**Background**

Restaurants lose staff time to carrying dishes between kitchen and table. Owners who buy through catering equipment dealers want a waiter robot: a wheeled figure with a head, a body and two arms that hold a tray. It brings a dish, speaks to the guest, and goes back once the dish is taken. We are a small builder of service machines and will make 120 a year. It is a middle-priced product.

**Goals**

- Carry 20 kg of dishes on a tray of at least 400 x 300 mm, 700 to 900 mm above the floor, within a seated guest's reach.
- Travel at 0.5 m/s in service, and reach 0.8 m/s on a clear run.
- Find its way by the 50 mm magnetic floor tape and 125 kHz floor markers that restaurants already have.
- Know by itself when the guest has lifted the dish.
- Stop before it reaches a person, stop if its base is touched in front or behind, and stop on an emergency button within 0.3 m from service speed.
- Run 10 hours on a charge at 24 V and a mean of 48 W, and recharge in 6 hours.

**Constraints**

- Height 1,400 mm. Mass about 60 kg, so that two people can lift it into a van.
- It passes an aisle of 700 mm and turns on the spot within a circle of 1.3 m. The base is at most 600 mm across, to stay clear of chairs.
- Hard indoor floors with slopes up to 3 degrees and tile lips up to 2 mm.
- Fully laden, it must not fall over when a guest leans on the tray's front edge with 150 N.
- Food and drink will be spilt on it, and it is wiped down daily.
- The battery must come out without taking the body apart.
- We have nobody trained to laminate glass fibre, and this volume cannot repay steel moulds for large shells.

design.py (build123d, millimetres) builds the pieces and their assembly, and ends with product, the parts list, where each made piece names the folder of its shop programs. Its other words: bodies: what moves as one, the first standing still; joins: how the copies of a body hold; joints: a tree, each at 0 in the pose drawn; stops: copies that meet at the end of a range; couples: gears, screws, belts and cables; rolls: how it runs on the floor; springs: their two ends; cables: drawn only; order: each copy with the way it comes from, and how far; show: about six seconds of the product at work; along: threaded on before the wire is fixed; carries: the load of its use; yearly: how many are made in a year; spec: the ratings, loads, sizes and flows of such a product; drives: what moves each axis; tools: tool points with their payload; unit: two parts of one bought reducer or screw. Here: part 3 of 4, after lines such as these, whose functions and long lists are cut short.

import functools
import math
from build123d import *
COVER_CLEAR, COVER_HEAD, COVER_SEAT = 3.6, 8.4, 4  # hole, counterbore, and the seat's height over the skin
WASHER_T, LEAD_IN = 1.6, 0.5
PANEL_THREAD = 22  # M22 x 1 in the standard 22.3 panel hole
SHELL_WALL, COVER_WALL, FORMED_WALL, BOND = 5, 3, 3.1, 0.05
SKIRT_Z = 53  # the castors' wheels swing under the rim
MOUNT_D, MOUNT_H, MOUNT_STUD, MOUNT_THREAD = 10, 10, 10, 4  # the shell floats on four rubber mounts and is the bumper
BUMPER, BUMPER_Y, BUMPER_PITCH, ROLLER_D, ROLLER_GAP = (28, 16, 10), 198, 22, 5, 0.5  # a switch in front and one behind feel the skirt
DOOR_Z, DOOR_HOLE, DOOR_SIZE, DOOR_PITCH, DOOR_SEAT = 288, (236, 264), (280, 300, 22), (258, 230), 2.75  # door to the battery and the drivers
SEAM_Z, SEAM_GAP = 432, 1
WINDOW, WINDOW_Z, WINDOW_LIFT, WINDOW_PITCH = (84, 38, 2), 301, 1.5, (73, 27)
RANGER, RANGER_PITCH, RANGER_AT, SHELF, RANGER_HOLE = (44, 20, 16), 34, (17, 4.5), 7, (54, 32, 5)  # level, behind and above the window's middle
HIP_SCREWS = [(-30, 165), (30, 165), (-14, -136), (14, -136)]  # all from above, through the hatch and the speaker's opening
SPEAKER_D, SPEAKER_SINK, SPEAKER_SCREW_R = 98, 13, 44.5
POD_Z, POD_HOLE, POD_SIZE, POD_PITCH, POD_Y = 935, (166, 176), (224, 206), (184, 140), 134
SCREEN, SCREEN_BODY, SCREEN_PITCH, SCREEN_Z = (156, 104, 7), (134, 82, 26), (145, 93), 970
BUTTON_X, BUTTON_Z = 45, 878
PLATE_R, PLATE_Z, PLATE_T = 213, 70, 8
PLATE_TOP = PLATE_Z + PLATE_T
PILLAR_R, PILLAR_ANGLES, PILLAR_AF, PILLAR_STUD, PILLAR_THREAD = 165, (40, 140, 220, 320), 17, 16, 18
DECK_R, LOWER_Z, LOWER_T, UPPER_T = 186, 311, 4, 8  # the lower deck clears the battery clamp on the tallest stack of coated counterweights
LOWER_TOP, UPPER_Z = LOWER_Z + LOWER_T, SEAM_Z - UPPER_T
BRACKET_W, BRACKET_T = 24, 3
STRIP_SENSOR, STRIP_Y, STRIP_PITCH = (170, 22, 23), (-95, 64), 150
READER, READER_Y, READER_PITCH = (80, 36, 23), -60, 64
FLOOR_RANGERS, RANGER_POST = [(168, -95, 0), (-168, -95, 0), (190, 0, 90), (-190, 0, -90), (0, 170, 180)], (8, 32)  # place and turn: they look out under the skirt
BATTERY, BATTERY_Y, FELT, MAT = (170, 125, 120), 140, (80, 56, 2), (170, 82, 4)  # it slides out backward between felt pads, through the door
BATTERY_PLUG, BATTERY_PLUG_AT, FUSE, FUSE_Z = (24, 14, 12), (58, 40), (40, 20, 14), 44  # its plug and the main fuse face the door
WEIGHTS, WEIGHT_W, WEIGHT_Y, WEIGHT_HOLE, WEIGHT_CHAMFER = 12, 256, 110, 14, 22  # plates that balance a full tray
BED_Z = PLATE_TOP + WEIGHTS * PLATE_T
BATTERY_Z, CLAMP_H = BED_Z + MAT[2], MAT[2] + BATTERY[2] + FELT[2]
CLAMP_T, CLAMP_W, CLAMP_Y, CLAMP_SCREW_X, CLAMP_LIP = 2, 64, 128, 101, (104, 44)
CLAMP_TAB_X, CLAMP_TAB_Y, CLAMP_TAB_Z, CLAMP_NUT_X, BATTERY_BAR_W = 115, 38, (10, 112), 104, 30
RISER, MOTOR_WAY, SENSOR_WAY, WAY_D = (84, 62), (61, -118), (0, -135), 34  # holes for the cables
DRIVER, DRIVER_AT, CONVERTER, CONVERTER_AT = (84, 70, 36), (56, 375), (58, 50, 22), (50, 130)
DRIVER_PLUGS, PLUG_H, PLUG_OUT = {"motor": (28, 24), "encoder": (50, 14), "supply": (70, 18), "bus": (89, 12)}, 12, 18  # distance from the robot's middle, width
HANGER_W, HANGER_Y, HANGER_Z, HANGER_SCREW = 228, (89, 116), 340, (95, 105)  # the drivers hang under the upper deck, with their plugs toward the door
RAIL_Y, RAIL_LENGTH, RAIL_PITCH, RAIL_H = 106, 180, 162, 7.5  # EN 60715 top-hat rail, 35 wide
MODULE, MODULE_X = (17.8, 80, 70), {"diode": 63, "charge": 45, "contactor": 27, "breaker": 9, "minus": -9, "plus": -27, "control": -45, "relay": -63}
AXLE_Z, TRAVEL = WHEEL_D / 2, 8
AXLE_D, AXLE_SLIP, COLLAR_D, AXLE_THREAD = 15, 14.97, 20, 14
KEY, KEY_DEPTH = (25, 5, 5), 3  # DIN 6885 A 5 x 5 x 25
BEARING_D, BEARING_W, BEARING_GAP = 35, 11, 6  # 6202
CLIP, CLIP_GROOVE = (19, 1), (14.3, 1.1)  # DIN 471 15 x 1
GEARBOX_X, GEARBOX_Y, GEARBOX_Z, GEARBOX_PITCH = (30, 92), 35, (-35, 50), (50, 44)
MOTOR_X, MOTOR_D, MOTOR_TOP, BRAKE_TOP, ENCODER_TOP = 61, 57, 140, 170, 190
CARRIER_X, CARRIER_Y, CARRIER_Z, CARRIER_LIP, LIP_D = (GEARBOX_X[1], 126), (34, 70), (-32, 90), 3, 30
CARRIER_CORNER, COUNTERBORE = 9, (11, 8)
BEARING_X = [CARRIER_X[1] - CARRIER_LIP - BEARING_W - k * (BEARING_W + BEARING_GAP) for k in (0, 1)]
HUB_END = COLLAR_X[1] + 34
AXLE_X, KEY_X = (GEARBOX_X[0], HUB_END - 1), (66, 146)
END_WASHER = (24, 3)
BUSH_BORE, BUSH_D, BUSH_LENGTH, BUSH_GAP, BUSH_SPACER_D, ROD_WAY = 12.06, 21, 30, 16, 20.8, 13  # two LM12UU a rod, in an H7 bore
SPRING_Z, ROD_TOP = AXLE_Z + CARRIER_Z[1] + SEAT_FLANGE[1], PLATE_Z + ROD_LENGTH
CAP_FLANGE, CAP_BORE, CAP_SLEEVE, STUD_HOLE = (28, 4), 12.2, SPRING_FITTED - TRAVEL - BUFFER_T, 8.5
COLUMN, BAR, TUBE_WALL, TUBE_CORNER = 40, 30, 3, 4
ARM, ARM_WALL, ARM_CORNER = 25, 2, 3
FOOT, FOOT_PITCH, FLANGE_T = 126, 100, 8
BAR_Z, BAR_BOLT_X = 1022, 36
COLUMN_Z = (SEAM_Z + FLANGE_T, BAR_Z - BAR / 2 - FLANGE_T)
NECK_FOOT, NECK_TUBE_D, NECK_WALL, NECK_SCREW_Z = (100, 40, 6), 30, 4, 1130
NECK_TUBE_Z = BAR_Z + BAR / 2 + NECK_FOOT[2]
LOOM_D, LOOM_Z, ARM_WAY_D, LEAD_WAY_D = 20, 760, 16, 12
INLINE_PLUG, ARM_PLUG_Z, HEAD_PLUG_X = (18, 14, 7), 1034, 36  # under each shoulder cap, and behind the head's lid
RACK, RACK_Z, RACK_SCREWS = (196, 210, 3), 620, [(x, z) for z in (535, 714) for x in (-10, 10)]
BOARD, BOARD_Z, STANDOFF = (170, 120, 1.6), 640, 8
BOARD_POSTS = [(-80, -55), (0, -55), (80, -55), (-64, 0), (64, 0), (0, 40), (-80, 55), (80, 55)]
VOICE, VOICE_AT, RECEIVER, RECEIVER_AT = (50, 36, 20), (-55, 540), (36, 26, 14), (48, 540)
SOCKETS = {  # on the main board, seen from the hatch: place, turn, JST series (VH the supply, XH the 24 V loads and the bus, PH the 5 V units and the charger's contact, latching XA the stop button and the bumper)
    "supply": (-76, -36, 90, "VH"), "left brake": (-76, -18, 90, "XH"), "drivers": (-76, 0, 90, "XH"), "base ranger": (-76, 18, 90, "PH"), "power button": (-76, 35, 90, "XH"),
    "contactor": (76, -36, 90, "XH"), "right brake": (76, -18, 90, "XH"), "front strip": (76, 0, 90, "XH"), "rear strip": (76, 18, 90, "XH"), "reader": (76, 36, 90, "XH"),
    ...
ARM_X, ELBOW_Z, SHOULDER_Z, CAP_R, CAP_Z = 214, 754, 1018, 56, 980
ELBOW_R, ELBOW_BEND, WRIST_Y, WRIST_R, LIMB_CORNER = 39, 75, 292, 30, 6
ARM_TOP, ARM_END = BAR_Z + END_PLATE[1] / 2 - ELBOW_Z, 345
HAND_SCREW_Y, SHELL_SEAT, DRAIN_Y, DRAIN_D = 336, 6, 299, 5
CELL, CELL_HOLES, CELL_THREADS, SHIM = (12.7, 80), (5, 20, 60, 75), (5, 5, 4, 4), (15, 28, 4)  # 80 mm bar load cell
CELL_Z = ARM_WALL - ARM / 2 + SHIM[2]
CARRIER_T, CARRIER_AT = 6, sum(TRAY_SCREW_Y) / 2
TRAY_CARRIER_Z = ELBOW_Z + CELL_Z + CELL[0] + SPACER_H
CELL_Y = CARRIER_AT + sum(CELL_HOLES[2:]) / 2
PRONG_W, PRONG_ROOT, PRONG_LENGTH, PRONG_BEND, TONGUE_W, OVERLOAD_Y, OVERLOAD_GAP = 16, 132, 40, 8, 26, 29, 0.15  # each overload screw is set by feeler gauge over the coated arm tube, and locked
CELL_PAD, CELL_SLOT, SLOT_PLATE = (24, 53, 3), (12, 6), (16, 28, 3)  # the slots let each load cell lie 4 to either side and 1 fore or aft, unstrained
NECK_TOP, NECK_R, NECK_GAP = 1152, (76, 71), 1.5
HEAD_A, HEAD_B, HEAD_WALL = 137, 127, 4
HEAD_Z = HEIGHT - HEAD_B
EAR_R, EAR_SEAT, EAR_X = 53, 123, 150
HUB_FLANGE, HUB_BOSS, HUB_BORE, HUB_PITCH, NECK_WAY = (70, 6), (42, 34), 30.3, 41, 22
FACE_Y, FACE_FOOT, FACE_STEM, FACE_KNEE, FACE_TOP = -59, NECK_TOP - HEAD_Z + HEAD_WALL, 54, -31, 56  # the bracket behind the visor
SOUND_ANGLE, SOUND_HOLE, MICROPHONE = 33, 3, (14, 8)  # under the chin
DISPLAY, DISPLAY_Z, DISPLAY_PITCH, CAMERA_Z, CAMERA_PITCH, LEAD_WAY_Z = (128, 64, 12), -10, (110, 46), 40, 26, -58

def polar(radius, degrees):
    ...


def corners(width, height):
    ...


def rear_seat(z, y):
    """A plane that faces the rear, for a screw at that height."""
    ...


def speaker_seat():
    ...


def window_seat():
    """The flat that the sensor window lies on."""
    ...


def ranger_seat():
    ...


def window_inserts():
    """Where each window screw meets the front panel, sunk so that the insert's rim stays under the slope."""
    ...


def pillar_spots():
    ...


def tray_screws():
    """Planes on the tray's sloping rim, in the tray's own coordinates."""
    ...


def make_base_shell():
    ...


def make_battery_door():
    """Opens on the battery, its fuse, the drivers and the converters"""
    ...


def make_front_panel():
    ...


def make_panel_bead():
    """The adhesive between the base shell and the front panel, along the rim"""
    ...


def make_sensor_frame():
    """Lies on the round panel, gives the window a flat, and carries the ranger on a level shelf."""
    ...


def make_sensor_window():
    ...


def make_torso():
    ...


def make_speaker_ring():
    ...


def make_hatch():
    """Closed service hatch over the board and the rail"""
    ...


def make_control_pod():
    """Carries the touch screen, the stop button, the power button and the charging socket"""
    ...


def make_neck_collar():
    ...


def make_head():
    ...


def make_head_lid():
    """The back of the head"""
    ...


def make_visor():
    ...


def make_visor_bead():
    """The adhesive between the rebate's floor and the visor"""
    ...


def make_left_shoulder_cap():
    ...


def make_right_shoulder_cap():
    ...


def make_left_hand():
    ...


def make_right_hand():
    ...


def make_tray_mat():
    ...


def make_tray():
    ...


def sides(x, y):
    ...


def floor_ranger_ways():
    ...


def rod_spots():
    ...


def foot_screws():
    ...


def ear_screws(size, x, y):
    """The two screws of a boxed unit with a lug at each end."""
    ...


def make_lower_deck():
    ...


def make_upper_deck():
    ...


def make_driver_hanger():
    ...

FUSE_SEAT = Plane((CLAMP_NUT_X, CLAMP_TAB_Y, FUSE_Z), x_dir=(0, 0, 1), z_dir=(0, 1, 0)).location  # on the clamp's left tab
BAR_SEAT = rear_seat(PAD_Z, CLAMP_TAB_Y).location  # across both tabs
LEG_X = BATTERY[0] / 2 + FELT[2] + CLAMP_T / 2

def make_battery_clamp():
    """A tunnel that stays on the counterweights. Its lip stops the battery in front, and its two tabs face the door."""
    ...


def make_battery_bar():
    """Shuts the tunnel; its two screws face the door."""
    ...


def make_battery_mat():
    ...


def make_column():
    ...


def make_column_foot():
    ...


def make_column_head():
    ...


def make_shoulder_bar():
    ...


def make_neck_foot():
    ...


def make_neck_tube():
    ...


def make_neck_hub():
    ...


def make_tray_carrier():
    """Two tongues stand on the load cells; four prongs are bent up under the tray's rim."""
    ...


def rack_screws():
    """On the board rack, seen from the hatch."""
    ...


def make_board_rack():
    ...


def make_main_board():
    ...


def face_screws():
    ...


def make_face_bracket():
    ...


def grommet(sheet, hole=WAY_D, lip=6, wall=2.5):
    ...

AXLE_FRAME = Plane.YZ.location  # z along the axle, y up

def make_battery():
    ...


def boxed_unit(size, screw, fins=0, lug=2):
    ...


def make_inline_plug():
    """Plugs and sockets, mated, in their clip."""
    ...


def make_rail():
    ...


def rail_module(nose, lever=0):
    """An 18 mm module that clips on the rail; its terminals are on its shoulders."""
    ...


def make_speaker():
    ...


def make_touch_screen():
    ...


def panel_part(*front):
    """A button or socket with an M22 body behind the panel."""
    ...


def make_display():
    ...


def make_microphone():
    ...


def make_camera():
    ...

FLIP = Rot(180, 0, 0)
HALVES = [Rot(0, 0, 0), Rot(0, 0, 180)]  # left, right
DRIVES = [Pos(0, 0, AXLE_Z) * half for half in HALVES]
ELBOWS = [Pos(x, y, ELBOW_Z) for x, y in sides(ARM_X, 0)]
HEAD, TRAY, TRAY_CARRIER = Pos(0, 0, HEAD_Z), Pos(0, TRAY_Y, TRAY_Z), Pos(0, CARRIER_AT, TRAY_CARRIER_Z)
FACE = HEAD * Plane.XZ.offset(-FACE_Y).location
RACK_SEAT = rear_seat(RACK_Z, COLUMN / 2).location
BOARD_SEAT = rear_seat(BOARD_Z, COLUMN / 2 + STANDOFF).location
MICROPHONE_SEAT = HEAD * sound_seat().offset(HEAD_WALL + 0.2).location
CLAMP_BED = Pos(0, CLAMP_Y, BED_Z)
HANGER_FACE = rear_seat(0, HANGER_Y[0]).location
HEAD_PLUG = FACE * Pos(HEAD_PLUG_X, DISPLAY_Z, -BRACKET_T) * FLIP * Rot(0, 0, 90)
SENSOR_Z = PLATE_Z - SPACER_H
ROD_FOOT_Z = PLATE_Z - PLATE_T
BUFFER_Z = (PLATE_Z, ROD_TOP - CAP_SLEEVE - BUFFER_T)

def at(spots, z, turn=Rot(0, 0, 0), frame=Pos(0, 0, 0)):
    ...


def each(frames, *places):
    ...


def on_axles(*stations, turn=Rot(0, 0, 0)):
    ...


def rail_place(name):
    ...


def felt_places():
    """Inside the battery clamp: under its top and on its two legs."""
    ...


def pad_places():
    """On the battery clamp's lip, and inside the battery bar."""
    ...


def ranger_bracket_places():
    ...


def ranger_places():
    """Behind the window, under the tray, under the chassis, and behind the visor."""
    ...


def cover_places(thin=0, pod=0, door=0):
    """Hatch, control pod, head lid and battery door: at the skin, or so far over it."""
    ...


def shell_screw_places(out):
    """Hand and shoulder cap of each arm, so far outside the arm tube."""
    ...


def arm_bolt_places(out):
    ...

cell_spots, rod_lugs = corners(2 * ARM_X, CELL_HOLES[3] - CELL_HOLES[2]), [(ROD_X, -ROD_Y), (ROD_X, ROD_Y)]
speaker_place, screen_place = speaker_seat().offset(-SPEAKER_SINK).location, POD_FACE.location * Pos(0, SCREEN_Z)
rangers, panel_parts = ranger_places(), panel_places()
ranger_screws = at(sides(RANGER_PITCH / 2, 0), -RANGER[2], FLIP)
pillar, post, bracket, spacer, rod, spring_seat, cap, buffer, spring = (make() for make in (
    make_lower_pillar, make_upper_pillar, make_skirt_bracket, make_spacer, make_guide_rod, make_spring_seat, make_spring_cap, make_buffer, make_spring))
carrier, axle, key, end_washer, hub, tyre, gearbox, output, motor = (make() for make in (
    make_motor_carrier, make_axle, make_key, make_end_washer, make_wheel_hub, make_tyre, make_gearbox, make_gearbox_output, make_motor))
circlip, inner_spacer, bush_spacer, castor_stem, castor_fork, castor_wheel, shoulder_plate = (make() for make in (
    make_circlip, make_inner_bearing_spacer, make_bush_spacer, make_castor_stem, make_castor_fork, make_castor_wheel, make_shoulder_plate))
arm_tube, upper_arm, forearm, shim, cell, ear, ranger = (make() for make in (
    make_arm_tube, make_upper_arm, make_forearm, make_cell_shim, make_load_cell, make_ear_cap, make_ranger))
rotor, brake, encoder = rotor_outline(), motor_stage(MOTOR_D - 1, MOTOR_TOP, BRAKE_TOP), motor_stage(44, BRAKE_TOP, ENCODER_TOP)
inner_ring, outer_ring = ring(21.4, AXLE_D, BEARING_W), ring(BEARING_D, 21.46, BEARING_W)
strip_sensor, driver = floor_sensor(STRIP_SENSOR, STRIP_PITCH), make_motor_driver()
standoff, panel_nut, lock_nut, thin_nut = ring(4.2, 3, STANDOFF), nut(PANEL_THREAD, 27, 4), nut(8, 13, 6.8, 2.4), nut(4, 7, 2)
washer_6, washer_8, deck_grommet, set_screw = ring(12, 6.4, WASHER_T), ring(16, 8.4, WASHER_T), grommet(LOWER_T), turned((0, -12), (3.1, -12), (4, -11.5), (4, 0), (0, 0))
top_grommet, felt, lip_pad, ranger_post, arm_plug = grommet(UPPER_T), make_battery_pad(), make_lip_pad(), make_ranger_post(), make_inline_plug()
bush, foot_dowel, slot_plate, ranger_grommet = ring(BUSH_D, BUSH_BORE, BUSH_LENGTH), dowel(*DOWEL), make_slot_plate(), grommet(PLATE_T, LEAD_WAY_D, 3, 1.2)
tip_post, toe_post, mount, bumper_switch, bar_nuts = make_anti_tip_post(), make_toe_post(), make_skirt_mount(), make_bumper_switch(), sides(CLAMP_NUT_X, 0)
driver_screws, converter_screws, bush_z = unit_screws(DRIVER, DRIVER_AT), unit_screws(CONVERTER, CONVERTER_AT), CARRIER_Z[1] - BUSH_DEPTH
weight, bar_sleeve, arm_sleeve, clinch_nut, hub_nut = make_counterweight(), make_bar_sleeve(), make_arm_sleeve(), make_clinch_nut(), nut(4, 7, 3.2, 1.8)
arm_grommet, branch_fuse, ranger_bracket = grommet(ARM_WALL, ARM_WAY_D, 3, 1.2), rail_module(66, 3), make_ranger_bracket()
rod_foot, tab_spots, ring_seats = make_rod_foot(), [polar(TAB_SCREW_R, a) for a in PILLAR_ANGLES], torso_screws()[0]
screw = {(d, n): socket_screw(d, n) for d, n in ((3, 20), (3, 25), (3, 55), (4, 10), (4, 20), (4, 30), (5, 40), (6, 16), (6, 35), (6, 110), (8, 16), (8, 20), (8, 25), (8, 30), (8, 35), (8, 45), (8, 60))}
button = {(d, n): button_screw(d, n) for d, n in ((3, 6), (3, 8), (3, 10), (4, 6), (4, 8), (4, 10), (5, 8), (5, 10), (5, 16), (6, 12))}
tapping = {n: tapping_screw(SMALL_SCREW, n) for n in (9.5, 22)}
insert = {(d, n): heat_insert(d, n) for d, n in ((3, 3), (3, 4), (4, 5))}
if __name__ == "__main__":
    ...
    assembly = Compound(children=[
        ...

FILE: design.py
        *[place * screw[8, 16] for place in at(foot_screws(), ROD_FOOT_Z, FLIP)],  # Foot screw
        *[place * buffer for z in BUFFER_Z for place in at(rod_spots(), z)],  # Buffer
        *[place * spring for place in at(rod_spots(), SPRING_Z)],  # Spring
        *[place * cap for place in at(rod_spots(), ROD_TOP)],  # Spring cap
        *[place * lock_nut for place in at(rod_spots(), ROD_FOOT_Z, FLIP) + at(rod_spots(), ROD_TOP + CAP_FLANGE[1]) + at(corners(FOOT_PITCH, FOOT_PITCH), UPPER_Z, FLIP)],  # Lock nut
        *[place * carrier for place in DRIVES],  # Motor carrier
        *[place * bush for z in (bush_z, bush_z + BUSH_LENGTH + BUSH_GAP) for place in each(DRIVES, *at(rod_lugs, z))],  # Ball bushing
        *[place * bush_spacer for place in each(DRIVES, *at(rod_lugs, bush_z + BUSH_LENGTH))],  # Bush spacer
        *[place * spring_seat for place in each(DRIVES, *at(rod_lugs, CARRIER_Z[1]))],  # Spring seat
        *[place * outer_ring for place in on_axles(*BEARING_X)],  # Bearing outer ring
        *[place * inner_ring for place in on_axles(*BEARING_X)],  # Bearing inner ring
        *[place * inner_spacer for place in on_axles(BEARING_X[1] + BEARING_W)],  # Inner bearing spacer
        *[place * axle for place in on_axles(0)],  # Axle
        *[place * circlip for place in on_axles(BEARING_X[1] - CLIP[1])],  # Circlip
        *[place * key for place in each(DRIVES, *at([(x, 0) for x in KEY_X], AXLE_D / 2 - KEY_DEPTH))],  # Key
        *[place * gearbox for place in DRIVES],  # Gearbox
        *[place * output for place in on_axles(0)],  # Gearbox output
        *[place * motor for place in each(DRIVES, Pos(MOTOR_X, 0))],  # Motor stator
        *[place * rotor for place in each(DRIVES, Pos(MOTOR_X, 0))],  # Motor rotor
        *[place * brake for place in each(DRIVES, Pos(MOTOR_X, 0))],  # Brake
        *[place * encoder for place in each(DRIVES, Pos(MOTOR_X, 0))],  # Encoder

        *[place * screw[6, 35] for place in each(DRIVES, *at(corners(*GEARBOX_PITCH), CARRIER_X[1] - COUNTERBORE[1], frame=AXLE_FRAME))],  # Gearbox screw
        *[place * hub for place in on_axles(0)],  # Wheel hub
        *[place * tyre for place in on_axles(0)],  # Tyre
        *[place * end_washer for place in on_axles(HUB_END)],  # End washer
        *[place * button[6, 12] for place in on_axles(HUB_END + END_WASHER[1])],  # Axle screw
        *[Pos(0, 0, PLATE_TOP + k * PLATE_T) * weight for k in range(WEIGHTS)],  # Counterweight
        Pos(0, WEIGHT_Y + MAT[1] / 2, BED_Z) * make_battery_mat(),  # Battery mat-1
        Pos(0, BATTERY_Y, BATTERY_Z) * make_battery(),  # Battery-1
        *[place * felt for place in felt_places()],  # Battery pad
        *[place * lip_pad for place in pad_places()],  # Lip pad
        CLAMP_BED * make_battery_clamp(),  # Battery clamp-1
        *[place * screw[6, 110] for place in at(sides(CLAMP_SCREW_X, 0), CLAMP_T, frame=CLAMP_BED)],  # Clamp screw
        CLAMP_BED * BAR_SEAT * make_battery_bar(),  # Battery bar-1
        *[place * button[4, 8] for place in at(bar_nuts, CLAMP_T, frame=CLAMP_BED * BAR_SEAT)],  # Battery screw
        CLAMP_BED * FUSE_SEAT * boxed_unit(FUSE, 3, lug=4),  # Fuse holder-1
        *[place * button[3, 6] for place in at(ear_screws(FUSE, 0, 0), 4, frame=CLAMP_BED * FUSE_SEAT)],  # Fuse screw
        *[Rot(0, 0, angle) * Pos(PILLAR_R, 0, PLATE_Z) * bracket for angle in PILLAR_ANGLES],  # Skirt bracket
        *[place * pillar for place in at(pillar_spots(), PLATE_TOP)],  # Lower pillar
        *[place * screw[8, 25] for place in at(pillar_spots(), PLATE_Z - BRACKET_T, FLIP)],  # Frame screw
        Pos(0, 0, LOWER_Z) * make_lower_deck(),  # Lower deck-1
        *[place * deck_grommet for place in at(sides(*RISER) + sides(*MOTOR_WAY), LOWER_Z)],  # Lower grommet
        Pos(*CONVERTER_AT, LOWER_TOP) * boxed_unit(CONVERTER, 4, 7),  # Face converter-1
        Pos(*sides(*CONVERTER_AT)[1], LOWER_TOP) * boxed_unit(CONVERTER, 4, 7),  # Sound converter-1
        make_driver_hanger(),  # Driver hanger-1
        *[place * button[5, 10] for place in at(sides(*HANGER_SCREW), UPPER_Z - BRACKET_T, FLIP)],  # Hanger screw
        *[HANGER_FACE * Pos(*spot) * half * driver for spot, half in zip(sides(*DRIVER_AT)[::-1], HALVES)],  # Motor driver
        *[place * clinch_nut for place in at(driver_screws, -BRACKET_T, FLIP, HANGER_FACE) + at(converter_screws, LOWER_Z, FLIP) + at(bar_nuts, -CLAMP_T, FLIP, CLAMP_BED * BAR_SEAT)],  # Clinch nut
        *[place * button[4, 8] for place in at(driver_screws, 2, frame=HANGER_FACE) + at(converter_screws, LOWER_TOP + 2)],  # Deck screw
        *[place * post for place in at(pillar_spots(), LOWER_TOP)],  # Upper pillar
        Pos(0, 0, UPPER_Z) * make_upper_deck(),  # Upper deck-1
        *[place * top_grommet for place in at(sides(*RISER), UPPER_Z)],  # Upper grommet
        *[place * screw[8, 20] for place in at(pillar_spots(), SEAM_Z)],  # Pillar screw
        Pos(0, RAIL_Y, SEAM_Z) * make_rail(),  # Rail-1
        rail_place("diode") * rail_module(62),  # Charge diode-1
        *[rail_place(name) * branch_fuse for name in ("charge", "control")],  # Branch fuse holder
        rail_place("breaker") * rail_module(62, 9),  # Breaker-1
        rail_place("contactor") * rail_module(62),  # Contactor-1
        rail_place("relay") * rail_module(66),  # Stop relay-1
        rail_place("plus") * rail_module(48),  # Plus terminal-1
        rail_place("minus") * rail_module(48),  # Minus terminal-1
        Pos(0, 0, SEAM_Z) * make_column_foot(),  # Column foot-1
        *[place * screw[8, 30] for place in at(corners(FOOT_PITCH, FOOT_PITCH), COLUMN_Z[0])],  # Column screw
        make_column(),  # Column-1
        rear_seat(LOOM_Z, COLUMN / 2 - TUBE_WALL).location * grommet(TUBE_WALL, LOOM_D, 3, 1.2),  # Column grommet-1
        Pos(0, 0, COLUMN_Z[1]) * make_column_head(),  # Column head-1
        RACK_SEAT * make_board_rack(),  # Board rack-1
        *[place * button[5, 8] for place in at(sides(RAIL_PITCH / 2, RAIL_Y), SEAM_Z + 1)],  # Rail screw
        *[place * button[3, 6] for place in at([(x, z - RACK_Z) for x, z in RACK_SCREWS], RACK[2], frame=RACK_SEAT)],  # Rack screw
        *[place * standoff for place in at(BOARD_POSTS, -STANDOFF, frame=BOARD_SEAT)],  # Standoff
        BOARD_SEAT * make_main_board(),  # Main board-1
        RACK_SEAT * Pos(-VOICE_AT[0], VOICE_AT[1] - RACK_Z, RACK[2]) * boxed_unit(VOICE, 3),  # Voice module-1
        RACK_SEAT * Pos(-RECEIVER_AT[0], RECEIVER_AT[1] - RACK_Z, RACK[2]) * boxed_unit(RECEIVER, 3),  # Radio receiver-1
        *[place * button[3, 6] for place in at(BOARD_POSTS, BOARD[2], frame=BOARD_SEAT) + at(rack_screws(), RACK[2] + 2, frame=RACK_SEAT)],  # Board screw
        make_base_shell(),  # Base shell-1
        *[place * insert[4, 5] for place in at(tab_spots, SKIRT_Z, FLIP)],  # Skirt insert
        *[place * mount for place in at(tab_spots, SKIRT_Z - MOUNT_H)],  # Skirt mount
        *[place * button[4, 6] for place in at(tab_spots, SKIRT_Z - MOUNT_H - BRACKET_T, FLIP)],  # Skirt screw
        make_battery_door(),  # Battery door-1
        make_panel_bead(),  # Panel bead-1
        make_front_panel(),  # Front panel-1
        *[seat.location * insert[3, 3] for seat in window_inserts()],  # Window insert
        window_seat().location * make_sensor_frame(),  # Sensor frame-1
        window_seat().location * make_sensor_window(),  # Sensor window-1
        *[place * ranger for place in rangers],  # Ranger
        *[place * tapping[22] for place in each(rangers[:1], *ranger_screws)],  # Base ranger screw
        *[place * screw[3, 20] for place in each(rangers[1:3], *ranger_screws)],  # Tray ranger screw
        *[place * screw[3, 55] for place in each(rangers[3:-2], *ranger_screws)],  # Floor ranger screw
        *[place * tapping[22] for place in each(rangers[-2:], *ranger_screws)],  # Head ranger screw
        *[place * button[3, 10] for place in at(corners(*WINDOW_PITCH), WINDOW[2], frame=window_seat().location)],  # Window screw
        make_torso(),  # Torso-1
        *[place * washer_6 for place in at(HIP_SCREWS, SEAM_Z + SHELL_WALL)],  # Torso washer
        *[place * screw[6, 16] for place in at(HIP_SCREWS, SEAM_Z + SHELL_WALL + WASHER_T)],  # Torso screw
        make_speaker_ring(),  # Speaker ring-1
        speaker_place * make_speaker(),  # Speaker-1
        *[place * tapping[9.5] for place in at([polar(SPEAKER_SCREW_R, a) for a in (45, 135, 225, 315)], -2, FLIP, speaker_place)],  # Speaker screw
        make_hatch(),  # Hatch-1
        make_control_pod(),  # Control pod-1
        screen_place * make_touch_screen(),  # Touch screen-1
        panel_parts[0] * panel_part((30, 0), (30, 9), (20, 9), (20, 16), (40, 16), (40, 23), (30, 28), (0, 30)),  # Stop button-1
        panel_parts[1] * panel_part((26, 0), (25, 2), (19, 2), (19, 3), (0, 3)),  # Power button-1
        panel_parts[2] * panel_part((28, 0), (27, 2), (17, 2), (17, -10), (0, -10)),  # Charging socket-1
        *[place * Pos(0, 0, -COVER_WALL) * FLIP * panel_nut for place in panel_parts],  # Panel nut
        *[place * insert[3, 4] for place in cover_places() + [seat.location for seat in ring_seats]],  # Cover insert
        *[place * button[3, 8] for place in cover_places(FORMED_WALL + BOND, COVER_SEAT, DOOR_SEAT + BOND)],  # Cover screw
        *[seat.offset(COVER_SEAT / 2).location * button[3, 6] for seat in ring_seats],  # Ring screw
        Pos(0, 0, BAR_Z) * make_shoulder_bar(),  # Shoulder bar-1
        *[place * bar_sleeve for place in at(sides(BAR_BOLT_X, 0), BAR_Z - BAR / 2 + TUBE_WALL)],  # Bar sleeve
        *[place * shoulder_plate for place in each(HALVES, Pos(ARM_X - ARM / 2 - FLANGE_T, 0, BAR_Z) * AXLE_FRAME)],  # Shoulder plate
        Pos(0, 0, BAR_Z + BAR / 2) * make_neck_foot(),  # Neck foot-1
        make_neck_tube(),  # Neck tube-1
        Pos(0, 0, BAR_Z + BAR / 2) * grommet(NECK_FOOT[2], ARM_WAY_D, 3, 1.2),  # Neck grommet-1
        *[place * screw[8, 45] for place in at(sides(BAR_BOLT_X, 0), NECK_TUBE_Z)],  # Bar screw
        *[place * arm_tube for place in ELBOWS],  # Arm tube
        *[place * arm_sleeve for place in arm_bolt_places(-ARM)],  # Arm sleeve
        *[place * arm_grommet for place in each(HALVES, Pos(ARM_X + ARM / 2 - ARM_WALL, 0, BAR_Z) * AXLE_FRAME)],  # Arm grommet
        *[place * arm_plug for place in at(sides(ARM_X, -ARM / 2), ARM_PLUG_Z, Rot(90, 0, 0))],  # Arm plug
        *[place * washer_8 for place in arm_bolt_places(0)],  # Arm washer
        *[place * screw[8, 35] for place in arm_bolt_places(WASHER_T)],  # Arm screw
        *[place * upper_arm for place in ELBOWS],  # Upper arm
        *[place * forearm for place in each(ELBOWS, Rot(90, 0, 180))],  # Forearm
        ELBOWS[0] * make_left_hand(),  # Left hand-1
        ELBOWS[1] * make_right_hand(),  # Right hand-1
        make_left_shoulder_cap(),  # Left shoulder cap-1
        make_right_shoulder_cap(),  # Right shoulder cap-1
        *[place * screw[4, 10] for place in shell_screw_places(SHELL_SEAT)],  # Shell screw
        *[place * shim for place in each(ELBOWS, Pos(0, CELL_Y - sum(CELL_HOLES[:2]) / 2, CELL_Z - SHIM[2]))],  # Cell shim
        *[place * cell for place in each(ELBOWS, Pos(0, CELL_Y, CELL_Z))],  # Load cell
        *[place * button[5, 16] for place in each(ELBOWS, *at([(0, CELL_Y - y) for y in CELL_HOLES[:2]], -ARM / 2, FLIP))],  # Cell screw
        TRAY_CARRIER * make_tray_carrier(),  # Tray carrier-1
        *[place * ranger_bracket for place in ranger_bracket_places()],  # Ranger bracket
        *[place * button[3, 8] for place in each(ranger_bracket_places(), *at(sides(RANGER_PITCH / 2, 0), -BRACKET_T, FLIP))],  # Bracket screw
        *[place * slot_plate for place in at(sides(ARM_X, 0), CARRIER_T, frame=TRAY_CARRIER)],  # Slot plate
        *[place * screw[4, 30] for place in at(cell_spots, CARRIER_T + SLOT_PLATE[2], frame=TRAY_CARRIER)],  # Carrier screw
        *[place * set_screw for place in at(sides(ARM_X, CARRIER_AT + OVERLOAD_Y), ELBOW_Z + ARM / 2 + OVERLOAD_GAP + 12)],  # Overload screw
        *[place * thin_nut for place in at(sides(ARM_X, OVERLOAD_Y), CARRIER_T, frame=TRAY_CARRIER)],  # Overload nut
        TRAY * make_tray(),  # Tray-1
        TRAY * make_tray_mat(),  # Tray mat-1
        *[TRAY * seat.location * button[4, 10] for seat in tray_screws()],  # Tray screw
        make_neck_collar(),  # Neck collar-1
        Pos(0, 0, NECK_TOP) * make_neck_hub(),  # Neck hub-1
        rear_seat(NECK_SCREW_Z, HUB_BOSS[0] / 2).location * screw[4, 10],  # Neck screw-1
        *[place * screw[4, 20] for place in at(corners(HUB_PITCH, HUB_PITCH), NECK_TOP - HUB_FLANGE[1], FLIP)],  # Hub screw
        *[place * hub_nut for place in at(corners(HUB_PITCH, HUB_PITCH), NECK_TOP + HEAD_WALL + BRACKET_T)],  # Hub nut
        HEAD * make_head(),  # Head-1
        HEAD * make_visor_bead(),  # Visor bead-1
        HEAD * make_visor(),  # Visor-1
        *[HEAD * half * Pos(EAR_SEAT, 0, 0) * AXLE_FRAME * ear for half in HALVES],  # Ear cap
        HEAD * make_face_bracket(),  # Face bracket-1
        FACE * Pos(0, LEAD_WAY_Z, -BRACKET_T) * grommet(BRACKET_T, LEAD_WAY_D, 3, 1.2),  # Face grommet-1
        HEAD_PLUG * make_inline_plug(),  # Head plug-1
        FACE * Pos(0, DISPLAY_Z) * make_display(),  # Face display-1
        FACE * Pos(0, CAMERA_Z) * make_camera(),  # Camera-1
        MICROPHONE_SEAT * make_microphone(),  # Microphone-1
        *[place * button[3, 8] for place in at(face_screws(), -BRACKET_T, FLIP, FACE) + at(corners(*SCREEN_PITCH), -COVER_WALL, FLIP, screen_place)],  # Display screw
        HEAD * make_head_lid(),  # Head lid-1
    ])


# ================================================================ Wiring
# Rails
#   24 V battery (21 to 29.4 V), 25 Ah, 25 A peak: battery - 25 A fuse beside its plug - 25 A breaker; the minus terminal is the return (2.5 mm2).
#   24 V drives, 11 A peak a wheel: breaker - contactor - each motor driver (2.5 mm2).
#   24 V control, 3 A: breaker - 6 A fuse - power button - plus terminal - both converters and the main board's VH socket (1 mm2).
#     The board has a 2 A fuse and a surge clamp, and two 42 V converters of 5 V, 1 A: one for its logic, the camera and the four rangers of tray and head, one for the six rangers of the base.
#   12 V sound, 3 A: sound converter - voice module - speaker. 5 V face, 5 A: face converter - face display.
#   Charging, 29.4 V, 5 A: charging socket - diode - 6 A fuse - breaker; the diode keeps the empty socket dead. One earth lead ties the frame to the minus terminal.
#   Every 24 V unit takes 30 V, and the board pulses the coils of the brakes and the contactor down to a mean of 24 V.
# Stop circuit, category 1: the stop button, the charging socket's break contact and both bumper switches lie in series in the stop relay's input, by way of the main board.
#   Once one of them opens, the relay's instant contact works the drivers' quick-stop inputs, and the motors brake the robot. 1.2 s later its delayed
#   contact cuts the supply of the contactor's coil and both brakes, whose returns the main board switches: the drives are dead, and the spring brakes hold. The logic stays on.
#   To push the robot by hand, a key on the touch screen opens the brakes while the contactor stays off.
# Each motor (phases and Hall signals) and each encoder has a cable to its driver, whose plugs face the battery door; each brake has one to the main board.
# The drivers, strip sensors, marker reader, touch screen and face display share RS-485 from the main board.
# The load cells go to its bridge converter, under a screen of their own, and the microphone to the voice module.
# Each of the ten rangers has its own channel of the board's two I2C switches, by two twisted pairs: 5 V with SDA, and SCL with ground (the head's two by the camera's cable).
# Each arm is cabled on the bench, from its two open ends, up to a plug under its shoulder cap; the cell's and the ranger's leads end in 1.25 mm pitch
#   plugs, 3.2 thick, which pass beside the cell and the sleeves. The head's loom is dropped down the straight neck and column, and ends in a plug behind the head's lid.
RED, BLACK, GREY, BLUE, YELLOW, GREEN = (f"{colour} rubber" for colour in ("red", "black", "grey", "blue", "yellow", "green"))


def lead(d, finish, *way, moving=None):
    """A cable along straight runs with round corners; a corner's fourth number is its radius. moving: the body that its start rides on."""
    spots = [Vector(*tuple(p)[:3]) for p in way]
    runs = [(b - a).normalized() for a, b in zip(spots, spots[1:])]
    through = [(spots[0], runs[0])]
    for corner, spot, before, after in zip(way[1:], spots[1:], runs, runs[1:]):
        radius = corner[3] if len(tuple(corner)) > 3 else 3.4 * d
        reach = max(radius * math.tan(math.radians(before.get_angle(after)) / 2), 2 * d)
        through += [(spot - before * reach, before), (spot + after * reach, after)]
    through.append((spots[-1], runs[-1]))
    return {"d": d, "finish": finish, "through": [[moving if moving and k == 0 else "frame", list(p), list(v)] for k, (p, v) in enumerate(through)]}


def socket(name, out=0):
    return (BOARD_SEAT * Pos(*SOCKETS[name][:2], BOARD[2] + out)).position


def to_socket(name, x, y):
    """Up from a riser, and into a socket of the main board."""
    end = socket(name)
    return [(x, y, end.Z - 50), (end.X, y, end.Z), end]


def terminal(name, row, shift=0):
    """A module's terminal in the front (-1) or rear (1) row."""
    return Vector(MODULE_X[name], RAIL_Y + row * 31 + shift, SEAM_Z + RAIL_H + 40)


def to_terminal(name, x, y, z, shift=0):
    end = terminal(name, -1, shift)
    return [(x, y, z), (end.X, end.Y, z), end]


def lane(side, column, row):
    """The cables run through each riser hole in lanes, 6 apart."""
    return side * (RISER[0] + 6 * column), RISER[1] + 6 * row - 9


def link(first, second, row, z, d=3, shift=0):
    a, b = terminal(first, row, shift), terminal(second, row, shift)
    return lead(d, RED, a, (a.X, a.Y, z), (b.X, b.Y, z), b)


def driver_plug(side, plug, shift=0):
    return Vector(side * (DRIVER_PLUGS[plug][0] + shift), HANGER_Y[0] + DRIVER[2] + PLUG_OUT, DRIVER_AT[1])


def from_driver(side, plug, out, x, z, shift=0):
    """Out of a motor driver's plug toward the door, down to x and z, and forward under the driver."""
    start = driver_plug(side, plug, shift)
    return [start, start + (0, out, 0), (side * x, start.Y + out, z), (side * x, HANGER_Y[0] + 6, z)]


UNDER_DECK, OVER_DECK = LOWER_Z - 16, LOWER_TOP + 11


def power_cables():
    plug = Vector(BATTERY_PLUG_AT[0] + BATTERY_PLUG[0] / 2, BATTERY_Y + (BATTERY[1] + BATTERY_PLUG[2]) / 2, BATTERY_Z + BATTERY_PLUG_AT[1])
    fuse_in, fuse_out = ((CLAMP_BED * FUSE_SEAT * Pos(z, FUSE[1] / 2, FUSE[2] / 2)).position for z in (4, 14))
    round_tab = lambda y, z: [(CLAMP_TAB_X + 11, y, z), (CLAMP_TAB_X + 11, CLAMP_Y + 12, z), (LEG_X + 12, CLAMP_Y - 8, z), (LEG_X + 12, CLAMP_Y - 40, z)]
    feed, contactor, breaker, plus, minus = terminal("breaker", -1, 6), terminal("contactor", 1), terminal("breaker", 1), lane(1, 1, 3), lane(1, -1, 0)
    cables = [lead(3, RED, (plug.X, plug.Y, fuse_in.Z), (fuse_in.X + 16, plug.Y, fuse_in.Z), fuse_in + (16, 0, 0), fuse_in),
              lead(3, RED, fuse_out, *round_tab(fuse_out.Y, fuse_out.Z), (*plus, UNDER_DECK - 25), (*plus, 539), (breaker.X, breaker.Y, 539), breaker),
              lead(3, BLACK, plug - (0, 0, 4), *round_tab(plug.Y, plug.Z - 4), (*minus, UNDER_DECK - 25), *to_terminal("minus", *minus, 503)),
              lead(3, RED, feed, (feed.X, feed.Y, 533), (contactor.X, contactor.Y, 533), contactor),
              link("breaker", "control", -1, 490, 2, -7), link("breaker", "charge", -1, 490, 2, -3), link("charge", "diode", 1, 490, 2)]
    for side in (1, -1):
        for shift, finish, name, row, z in ((-4, RED, "contactor", 1, 509), (4, BLACK, "minus", 2, 515)):
            way, low = lane(side, -1, row), OVER_DECK + shift + 3
            cables.append(lead(3, finish, *from_driver(side, "supply", 18 + shift, 88, low, shift), (*way, low), *to_terminal(name, *way, z, 4 * side)))
        for x, finish, name, column, z in ((64, RED, "plus", 0, 521), (56, BLACK, "minus", -1, 527)):
            way, front = lane(side, column, 3), CONVERTER_AT[1] - CONVERTER[1] / 2
            cables.append(lead(2, finish, (side * x, front, OVER_DECK), (side * x, front - 14, OVER_DECK), (*way, OVER_DECK + 15), *to_terminal(name, *way, z, -6 * side)))
    for name, finish, shift in (("plus", RED, -2), ("minus", BLACK, 2)):
        end, start = socket("supply") + (0, 0, shift), terminal(name, -1, 2)
        cables.append(lead(2, finish, start, (start.X, start.Y, 570 + 3 * shift), (end.X - 20, 48, 570 + 3 * shift), (end.X, 48, end.Z), end))
    for x, finish, end in ((4, RED, terminal("diode", -1)), (-4, BLACK, terminal("minus", 1)), (BUTTON_X - 5, RED, terminal("control", 1)), (BUTTON_X + 5, RED, terminal("plus", 1))):
        cables.append(lead(2, finish, (x, POD_Y - 34, BUTTON_Z), (x, 84, BUTTON_Z), (x, 84, 640), (end.X, end.Y, 540), end))
    earth, stud_x = terminal("minus", 1, 6), -RAIL_PITCH / 2
    cables.append(lead(2, GREEN, earth, (earth.X, earth.Y, 494), (stud_x, earth.Y, 494), (stud_x, RAIL_Y, 494), (stud_x, RAIL_Y, SEAM_Z + 3.7)))
    coil, end = terminal("contactor", 1, -6), socket("contactor")
    cables.append(lead(3, GREY, coil, (coil.X, coil.Y, 522), (-45, 85, 570), (end.X, 50, 570), (end.X, 50, end.Z), end))
    relay, end, way = terminal("relay", -1, 4), socket("stop relay"), lane(-1, 1, 3)
    cables.append(lead(4, GREY, relay, (relay.X, relay.Y, end.Z - 50), (end.X, 60, end.Z), end))
    cables.append(lead(3, BLUE, *from_driver(-1, "bus", 28, 98, OVER_DECK, 3), (*way, OVER_DECK), *to_terminal("relay", *way, 497, -4)))  # quick stop
    return cables


def drive_cables():
    cables = []
    for side, name in ((1, "left"), (-1, "right")):
        body, x, y = f"{name} drive", side * MOTOR_X, MOTOR_WAY[1]
        cables.append(lead(7, BLACK, (x, -MOTOR_D / 2, AXLE_Z + 105), (x, y - 5, AXLE_Z + 105, 60), (x, y - 5, LOWER_TOP + 28), *from_driver(side, "motor", 29, 12, LOWER_TOP + 12)[::-1], moving=body))
        cables.append(lead(4, GREY, (x, -22, AXLE_Z + 178), (x, y + 6, AXLE_Z + 178, 22), (x, y + 6, LOWER_TOP + 18), *from_driver(side, "encoder", 39, 4, LOWER_TOP + 5)[::-1], moving=body))
        way, high = lane(side, 1, 0), AXLE_Z + 170
        cables.append(lead(3, BLUE, (x + side * (MOTOR_D / 2 - 0.5), 0, high - 13), (side * 140, 0, high - 13, 22), (side * 140, way[1], high, 22), (*way, high), *to_socket(f"{name} brake", *way), moving=body))
    way, start = lane(1, 0, 0), driver_plug(1, "bus", -3)
    cables.append(lead(3, GREY, *from_driver(1, "bus", 28, 98, OVER_DECK, 3), (*way, OVER_DECK), *to_socket("drivers", *way)))
    half = [start, start + (0, 13, 0), start + (0, 13, 25)]
    cables.append(lead(3, GREY, *half, *((-p.X, p.Y, p.Z) for p in half[::-1])))  # bus and quick stop, from one driver to the other
    return cables


def floor_cables():
    cables, (_, hole_y), top, rear = [], SENSOR_WAY, PLATE_Z - RANGER_POST[1], FLOOR_RANGERS[-1][:2]
    starts = {"front strip": [(0, STRIP_Y[0] - STRIP_SENSOR[1] / 2, 48), (0, hole_y - 6, 48)],
              "rear strip": [(-6, STRIP_Y[1] - STRIP_SENSOR[1] / 2, 52), (-6, 20, 52), (-6, -15, 64), (-6, hole_y + 3, 64)],
              "reader": [(6, READER_Y + READER[1] / 2, 40), (6, -22, 40), (6, -22, 64.5), (6, hole_y + 3, 64.5)],
              "rear ranger": [(*rear, top), (*rear, 64.5), (0, hole_y + 3, 64.5)]}
    for (name, start), way in zip(starts.items(), (lane(-1, 0, 0), lane(-1, 0, 1), lane(-1, 0, 2), lane(1, 0, 2))):
        x, y, _ = start[-1]
        cables.append(lead(3, GREY, *start, (x, y, UNDER_DECK), (x, way[1], UNDER_DECK), (*way, UNDER_DECK), *to_socket(name, *way)))
    for spot, name, way in zip(floor_ranger_ways(), ("left floor", "right floor", "left side", "right side"), (lane(1, 1, 1), lane(-1, 1, 1), lane(1, 2, 2), lane(-1, 2, 2))):
        cables.append(lead(3, YELLOW, (*spot, top), (*spot, UNDER_DECK), (way[0] + math.copysign(60, way[0]), way[1], UNDER_DECK), (*way, UNDER_DECK), *to_socket(f"{name} ranger", *way)))
    x, y, z, way, high = 9.5, BUMPER_Y - BUMPER[1] / 2, SENSOR_Z - BUMPER[2] / 2, lane(-1, -1, 0), UNDER_DECK + 5
    half = [(x, y, z), (x, y - 14, z), (x, y - 42, 64.5)]
    cables.append(lead(3, BLUE, *half, *((u, -v, w) for u, v, w in half[::-1])))
    cables.append(lead(3, BLUE, (-x, -y, z), (-x, hole_y - 6, z), (-x, hole_y - 6, high), (-x, way[1], high), (*way, high), *to_socket("bumper", *way)))
    way, (back, further) = lane(1, 0, 1), ((ranger_seat() * Pos(0, RANGER[1] / 2 + out, -RANGER[2] / 2)).position for out in (0, 10))
    cables.append(lead(3, YELLOW, back, further, (0, -185, 345), (*way, 360), *to_socket("base ranger", *way)))
    return cables

def arm_cables():
    cables, (long, _, high), face = [], INLINE_PLUG, -ARM / 2
    for side, name in ((1, "left"), (-1, "right")):
        for kind, y, x, out, finish in (("cell", 1, ARM_X + 4, 29, BLUE), ("ranger", -1, ARM_X - 8.4, 24, YELLOW)):
            z, inside = ARM_PLUG_Z - 3 * y, side * (ARM_X - 3)
            way = [(side * (ARM_X + long / 2), face - 3, z), (side * (ARM_X + out), face - 3, z), (side * (ARM_X + out), 4 * y, BAR_Z), (inside, 4 * y, BAR_Z),  # through the grommet
                   (inside, 8.2 * y, BAR_Z - 19), (inside, 8.2 * y, BAR_Z - 50), (side * x, 0, BAR_Z - 100), (side * x, 0, ELBOW_Z, ELBOW_BEND)]  # past the sleeve
            end, under = (ranger_places()[1] * Pos(RANGER[0] / 2, 0, -4)).position, TRAY_CARRIER_Z - 4
            way += [(side * x, CELL_Y, ELBOW_Z)] if kind == "cell" else [
                (side * x, -ARM_END - 13, ELBOW_Z), (side * 186, -ARM_END - 15, under), (side * 160, -ARM_END - 15, under),
                (side * 150, end.Y, end.Z), (side * end.X, end.Y, end.Z)]
            cables.append(lead(2.5, finish, *way))
        out, front = socket(f"{name} arm", 26), face - high - 15
        cables.append(lead(4, GREY, (side * ARM_X, face - high, ARM_PLUG_Z), (side * ARM_X, front, ARM_PLUG_Z), (out.X, front, ARM_PLUG_Z),
                           (out.X, front, LOOM_Z - 15), (out.X, out.Y, LOOM_Z - 15), out, socket(f"{name} arm")))
    return cables


def head_and_body_cables():
    plug, half = (HEAD_PLUG * Pos(0, 0, INLINE_PLUG[2] / 2)).position, INLINE_PLUG[0] / 2

    def to_head(start, x, y, pin):
        """From behind the board into the column's rear hole, and up to the head's plug."""
        return [(start[0], start[1], LOOM_Z - 25), (x, 48, LOOM_Z + y), (x, y, LOOM_Z + y), (x, y, NECK_TOP + 40), plug + (pin, 0, -half - 25), plug + (pin, 0, -half)]

    def to_face(pin, x, z, deep=0):
        """On from the head's plug, and forward through the face bracket."""
        return [plug + (pin, 0, half), plug + (pin, 0, half + 14), (x, -25, plug.Z + half + 14), (x, -25, HEAD_Z + z), (x, FACE_Y + deep, HEAD_Z + z)]

    voice, receiver = Vector(VOICE_AT[0], COLUMN / 2 + RACK[2] + VOICE[2], VOICE_AT[1]), Vector(RECEIVER_AT[0], COLUMN / 2 + RACK[2] + RECEIVER[2], RECEIVER_AT[1])
    face, camera, five, twelve = socket("face", 24), socket("camera", 24), lane(1, 1, 2), lane(-1, 1, 2)
    front = CONVERTER_AT[1] - CONVERTER[1] / 2
    cone = [speaker_seat().offset(-SPEAKER_SINK - deep).origin for deep in (75, 42)]
    cables = [
        lead(3, GREY, socket("face"), face, *to_head(tuple(face), 3, 3, 4.5)), lead(3, GREY, *to_face(4.5, 9, DISPLAY_Z)),
        lead(3, RED, (38, front, OVER_DECK - 3), (38, front - 20, OVER_DECK - 3), (*five, 366), *to_head(five, 3, -3, 1.5)), lead(3, RED, *to_face(1.5, 5, DISPLAY_Z - 7)),
        lead(4, BLACK, socket("camera"), camera, *to_head(tuple(camera), -3, 3, -2)), lead(3, BLACK, *to_face(-1.5, 0, CAMERA_Z)),
        lead(3, BLACK, voice + (15, 0, 0), voice + (15, 22, 0), *to_head((voice.X + 15, voice.Y + 22), -3, -3, -5.5)),
        lead(3, BLACK, *to_face(-4.5, 0, LEAD_WAY_Z, -12), (MICROPHONE_SEAT * Pos(0, 0, MICROPHONE[1])).position),
        lead(3, RED, (-38, front, OVER_DECK - 3), (-38, front - 20, OVER_DECK - 3), (*twelve, 366), (*twelve, voice.Z), (voice.X - 12, twelve[1], voice.Z), voice + (-12, 0, 0)),
        lead(3, BLACK, voice + (0, -10, -VOICE[1] / 2), voice + (0, -10, -45), (voice.X, -45, voice.Z - 45), *cone)]
    for place, pin in zip(ranger_places()[-2:], (3, -3)):
        back, further = ((place * Pos(0, RANGER[1] / 2 + out, -RANGER[2] / 2)).position for out in (0, 32))
        start = plug + (pin, 2, half)
        cables.append(lead(2.5, YELLOW, start, start + (0, 0, 9), (start.X, -15, start.Z + 18), (further.X, -15, further.Z), further, back))
    for name, start in (("voice", voice), ("receiver", receiver)):
        end = socket(name)
        cables.append(lead(3, GREY, start + (0, 0, 8), (start.X, 58, start.Z + 8), (end.X, 58, end.Z), end))
    for name, x, y, z, deep in (("screen", 9, 66, SCREEN_Z, SCREEN_BODY[2]), ("stop", -BUTTON_X, 66, BUTTON_Z, 34), ("power button", BUTTON_X, 76, BUTTON_Z, 34), ("charger", 0, 72, BUTTON_Z + 5, 34)):
        start = socket(name)
        cables.append(lead(3, GREY, start, (start.X, y, start.Z), (x, y, z), (x, POD_Y - deep, z)))
    return cables


# ================================================================ Product
def n(piece, *numbers):
    return [f"{piece}-{k}" for k in numbers]


def span(piece, first, last):
    return n(piece, *range(first, last + 1))


def put(copies, way=None, travel=40, **more):
    return {"put": [copies] if isinstance(copies, str) else copies, **({"from": list(way), "travel": travel} if way else {}), **more}


def one_by_one(copies, ways, travel=25):
    return [put(copy, way, travel) for copy, way in zip(copies, ways)]


def made(name, material, finish, **more):
    return {name: {"folder": name.lower().replace(" ", "_"), "material": material, "finish": finish, **more}}


def unit(name, bought, grams, finish, material="steel", **more):
    return {name: {"bought": bought, "grams": grams, "finish": finish, "material": material, **more}}


def thread(d, pitch, start, end, male=False):
    return {"male": male, "d": d, "pitch": pitch, "from": list(start), "to": list(end)}


ABOVE, BELOW, FRONT, BEHIND, LEFT, RIGHT = (0, 0, 1), (0, 0, -1), (0, -1, 0), (0, 1, 0), (1, 0, 0), (-1, 0, 0)
WHITE, SKY, DEEP_BLUE, STEEL, FRAME_GREY = "#f3f1ec paint", "#129bd0 paint", "#0878c0 paint", "mild steel S235", "dark grey paint"
ALLOY, SHEET_ALLOY, BRIGHT_BAR = "aluminium 6061-T6", "aluminium 5052-H32", "free-cutting steel 11SMnPb30"
GEARMOTOR = "brushless motor 24 V 100 W 3000 rpm 0.32 Nm with right-angle hollow-shaft gearbox 20:1, spring brake 24 V 0.2 Nm, 500-line encoder"
CASTOR, WHEEL = "swivel castor 50 mm with stem M10 x 15, ball race, polyurethane, 50 kg", "drive wheel 150 x 40, polyurethane on aluminium, bore 15 with keyway 5"
PANEL_BODY = [thread(PANEL_THREAD, 1, (0, 0, 0), (0, 0, -16), True)]
MODULES = [*(f"{name}-1" for name in ("Charge diode", "Contactor", "Breaker", "Minus terminal", "Plus terminal", "Stop relay")), *n("Branch fuse holder", 1, 2)]
SIDES = [(1, "left", 1), (2, "right", -1)]
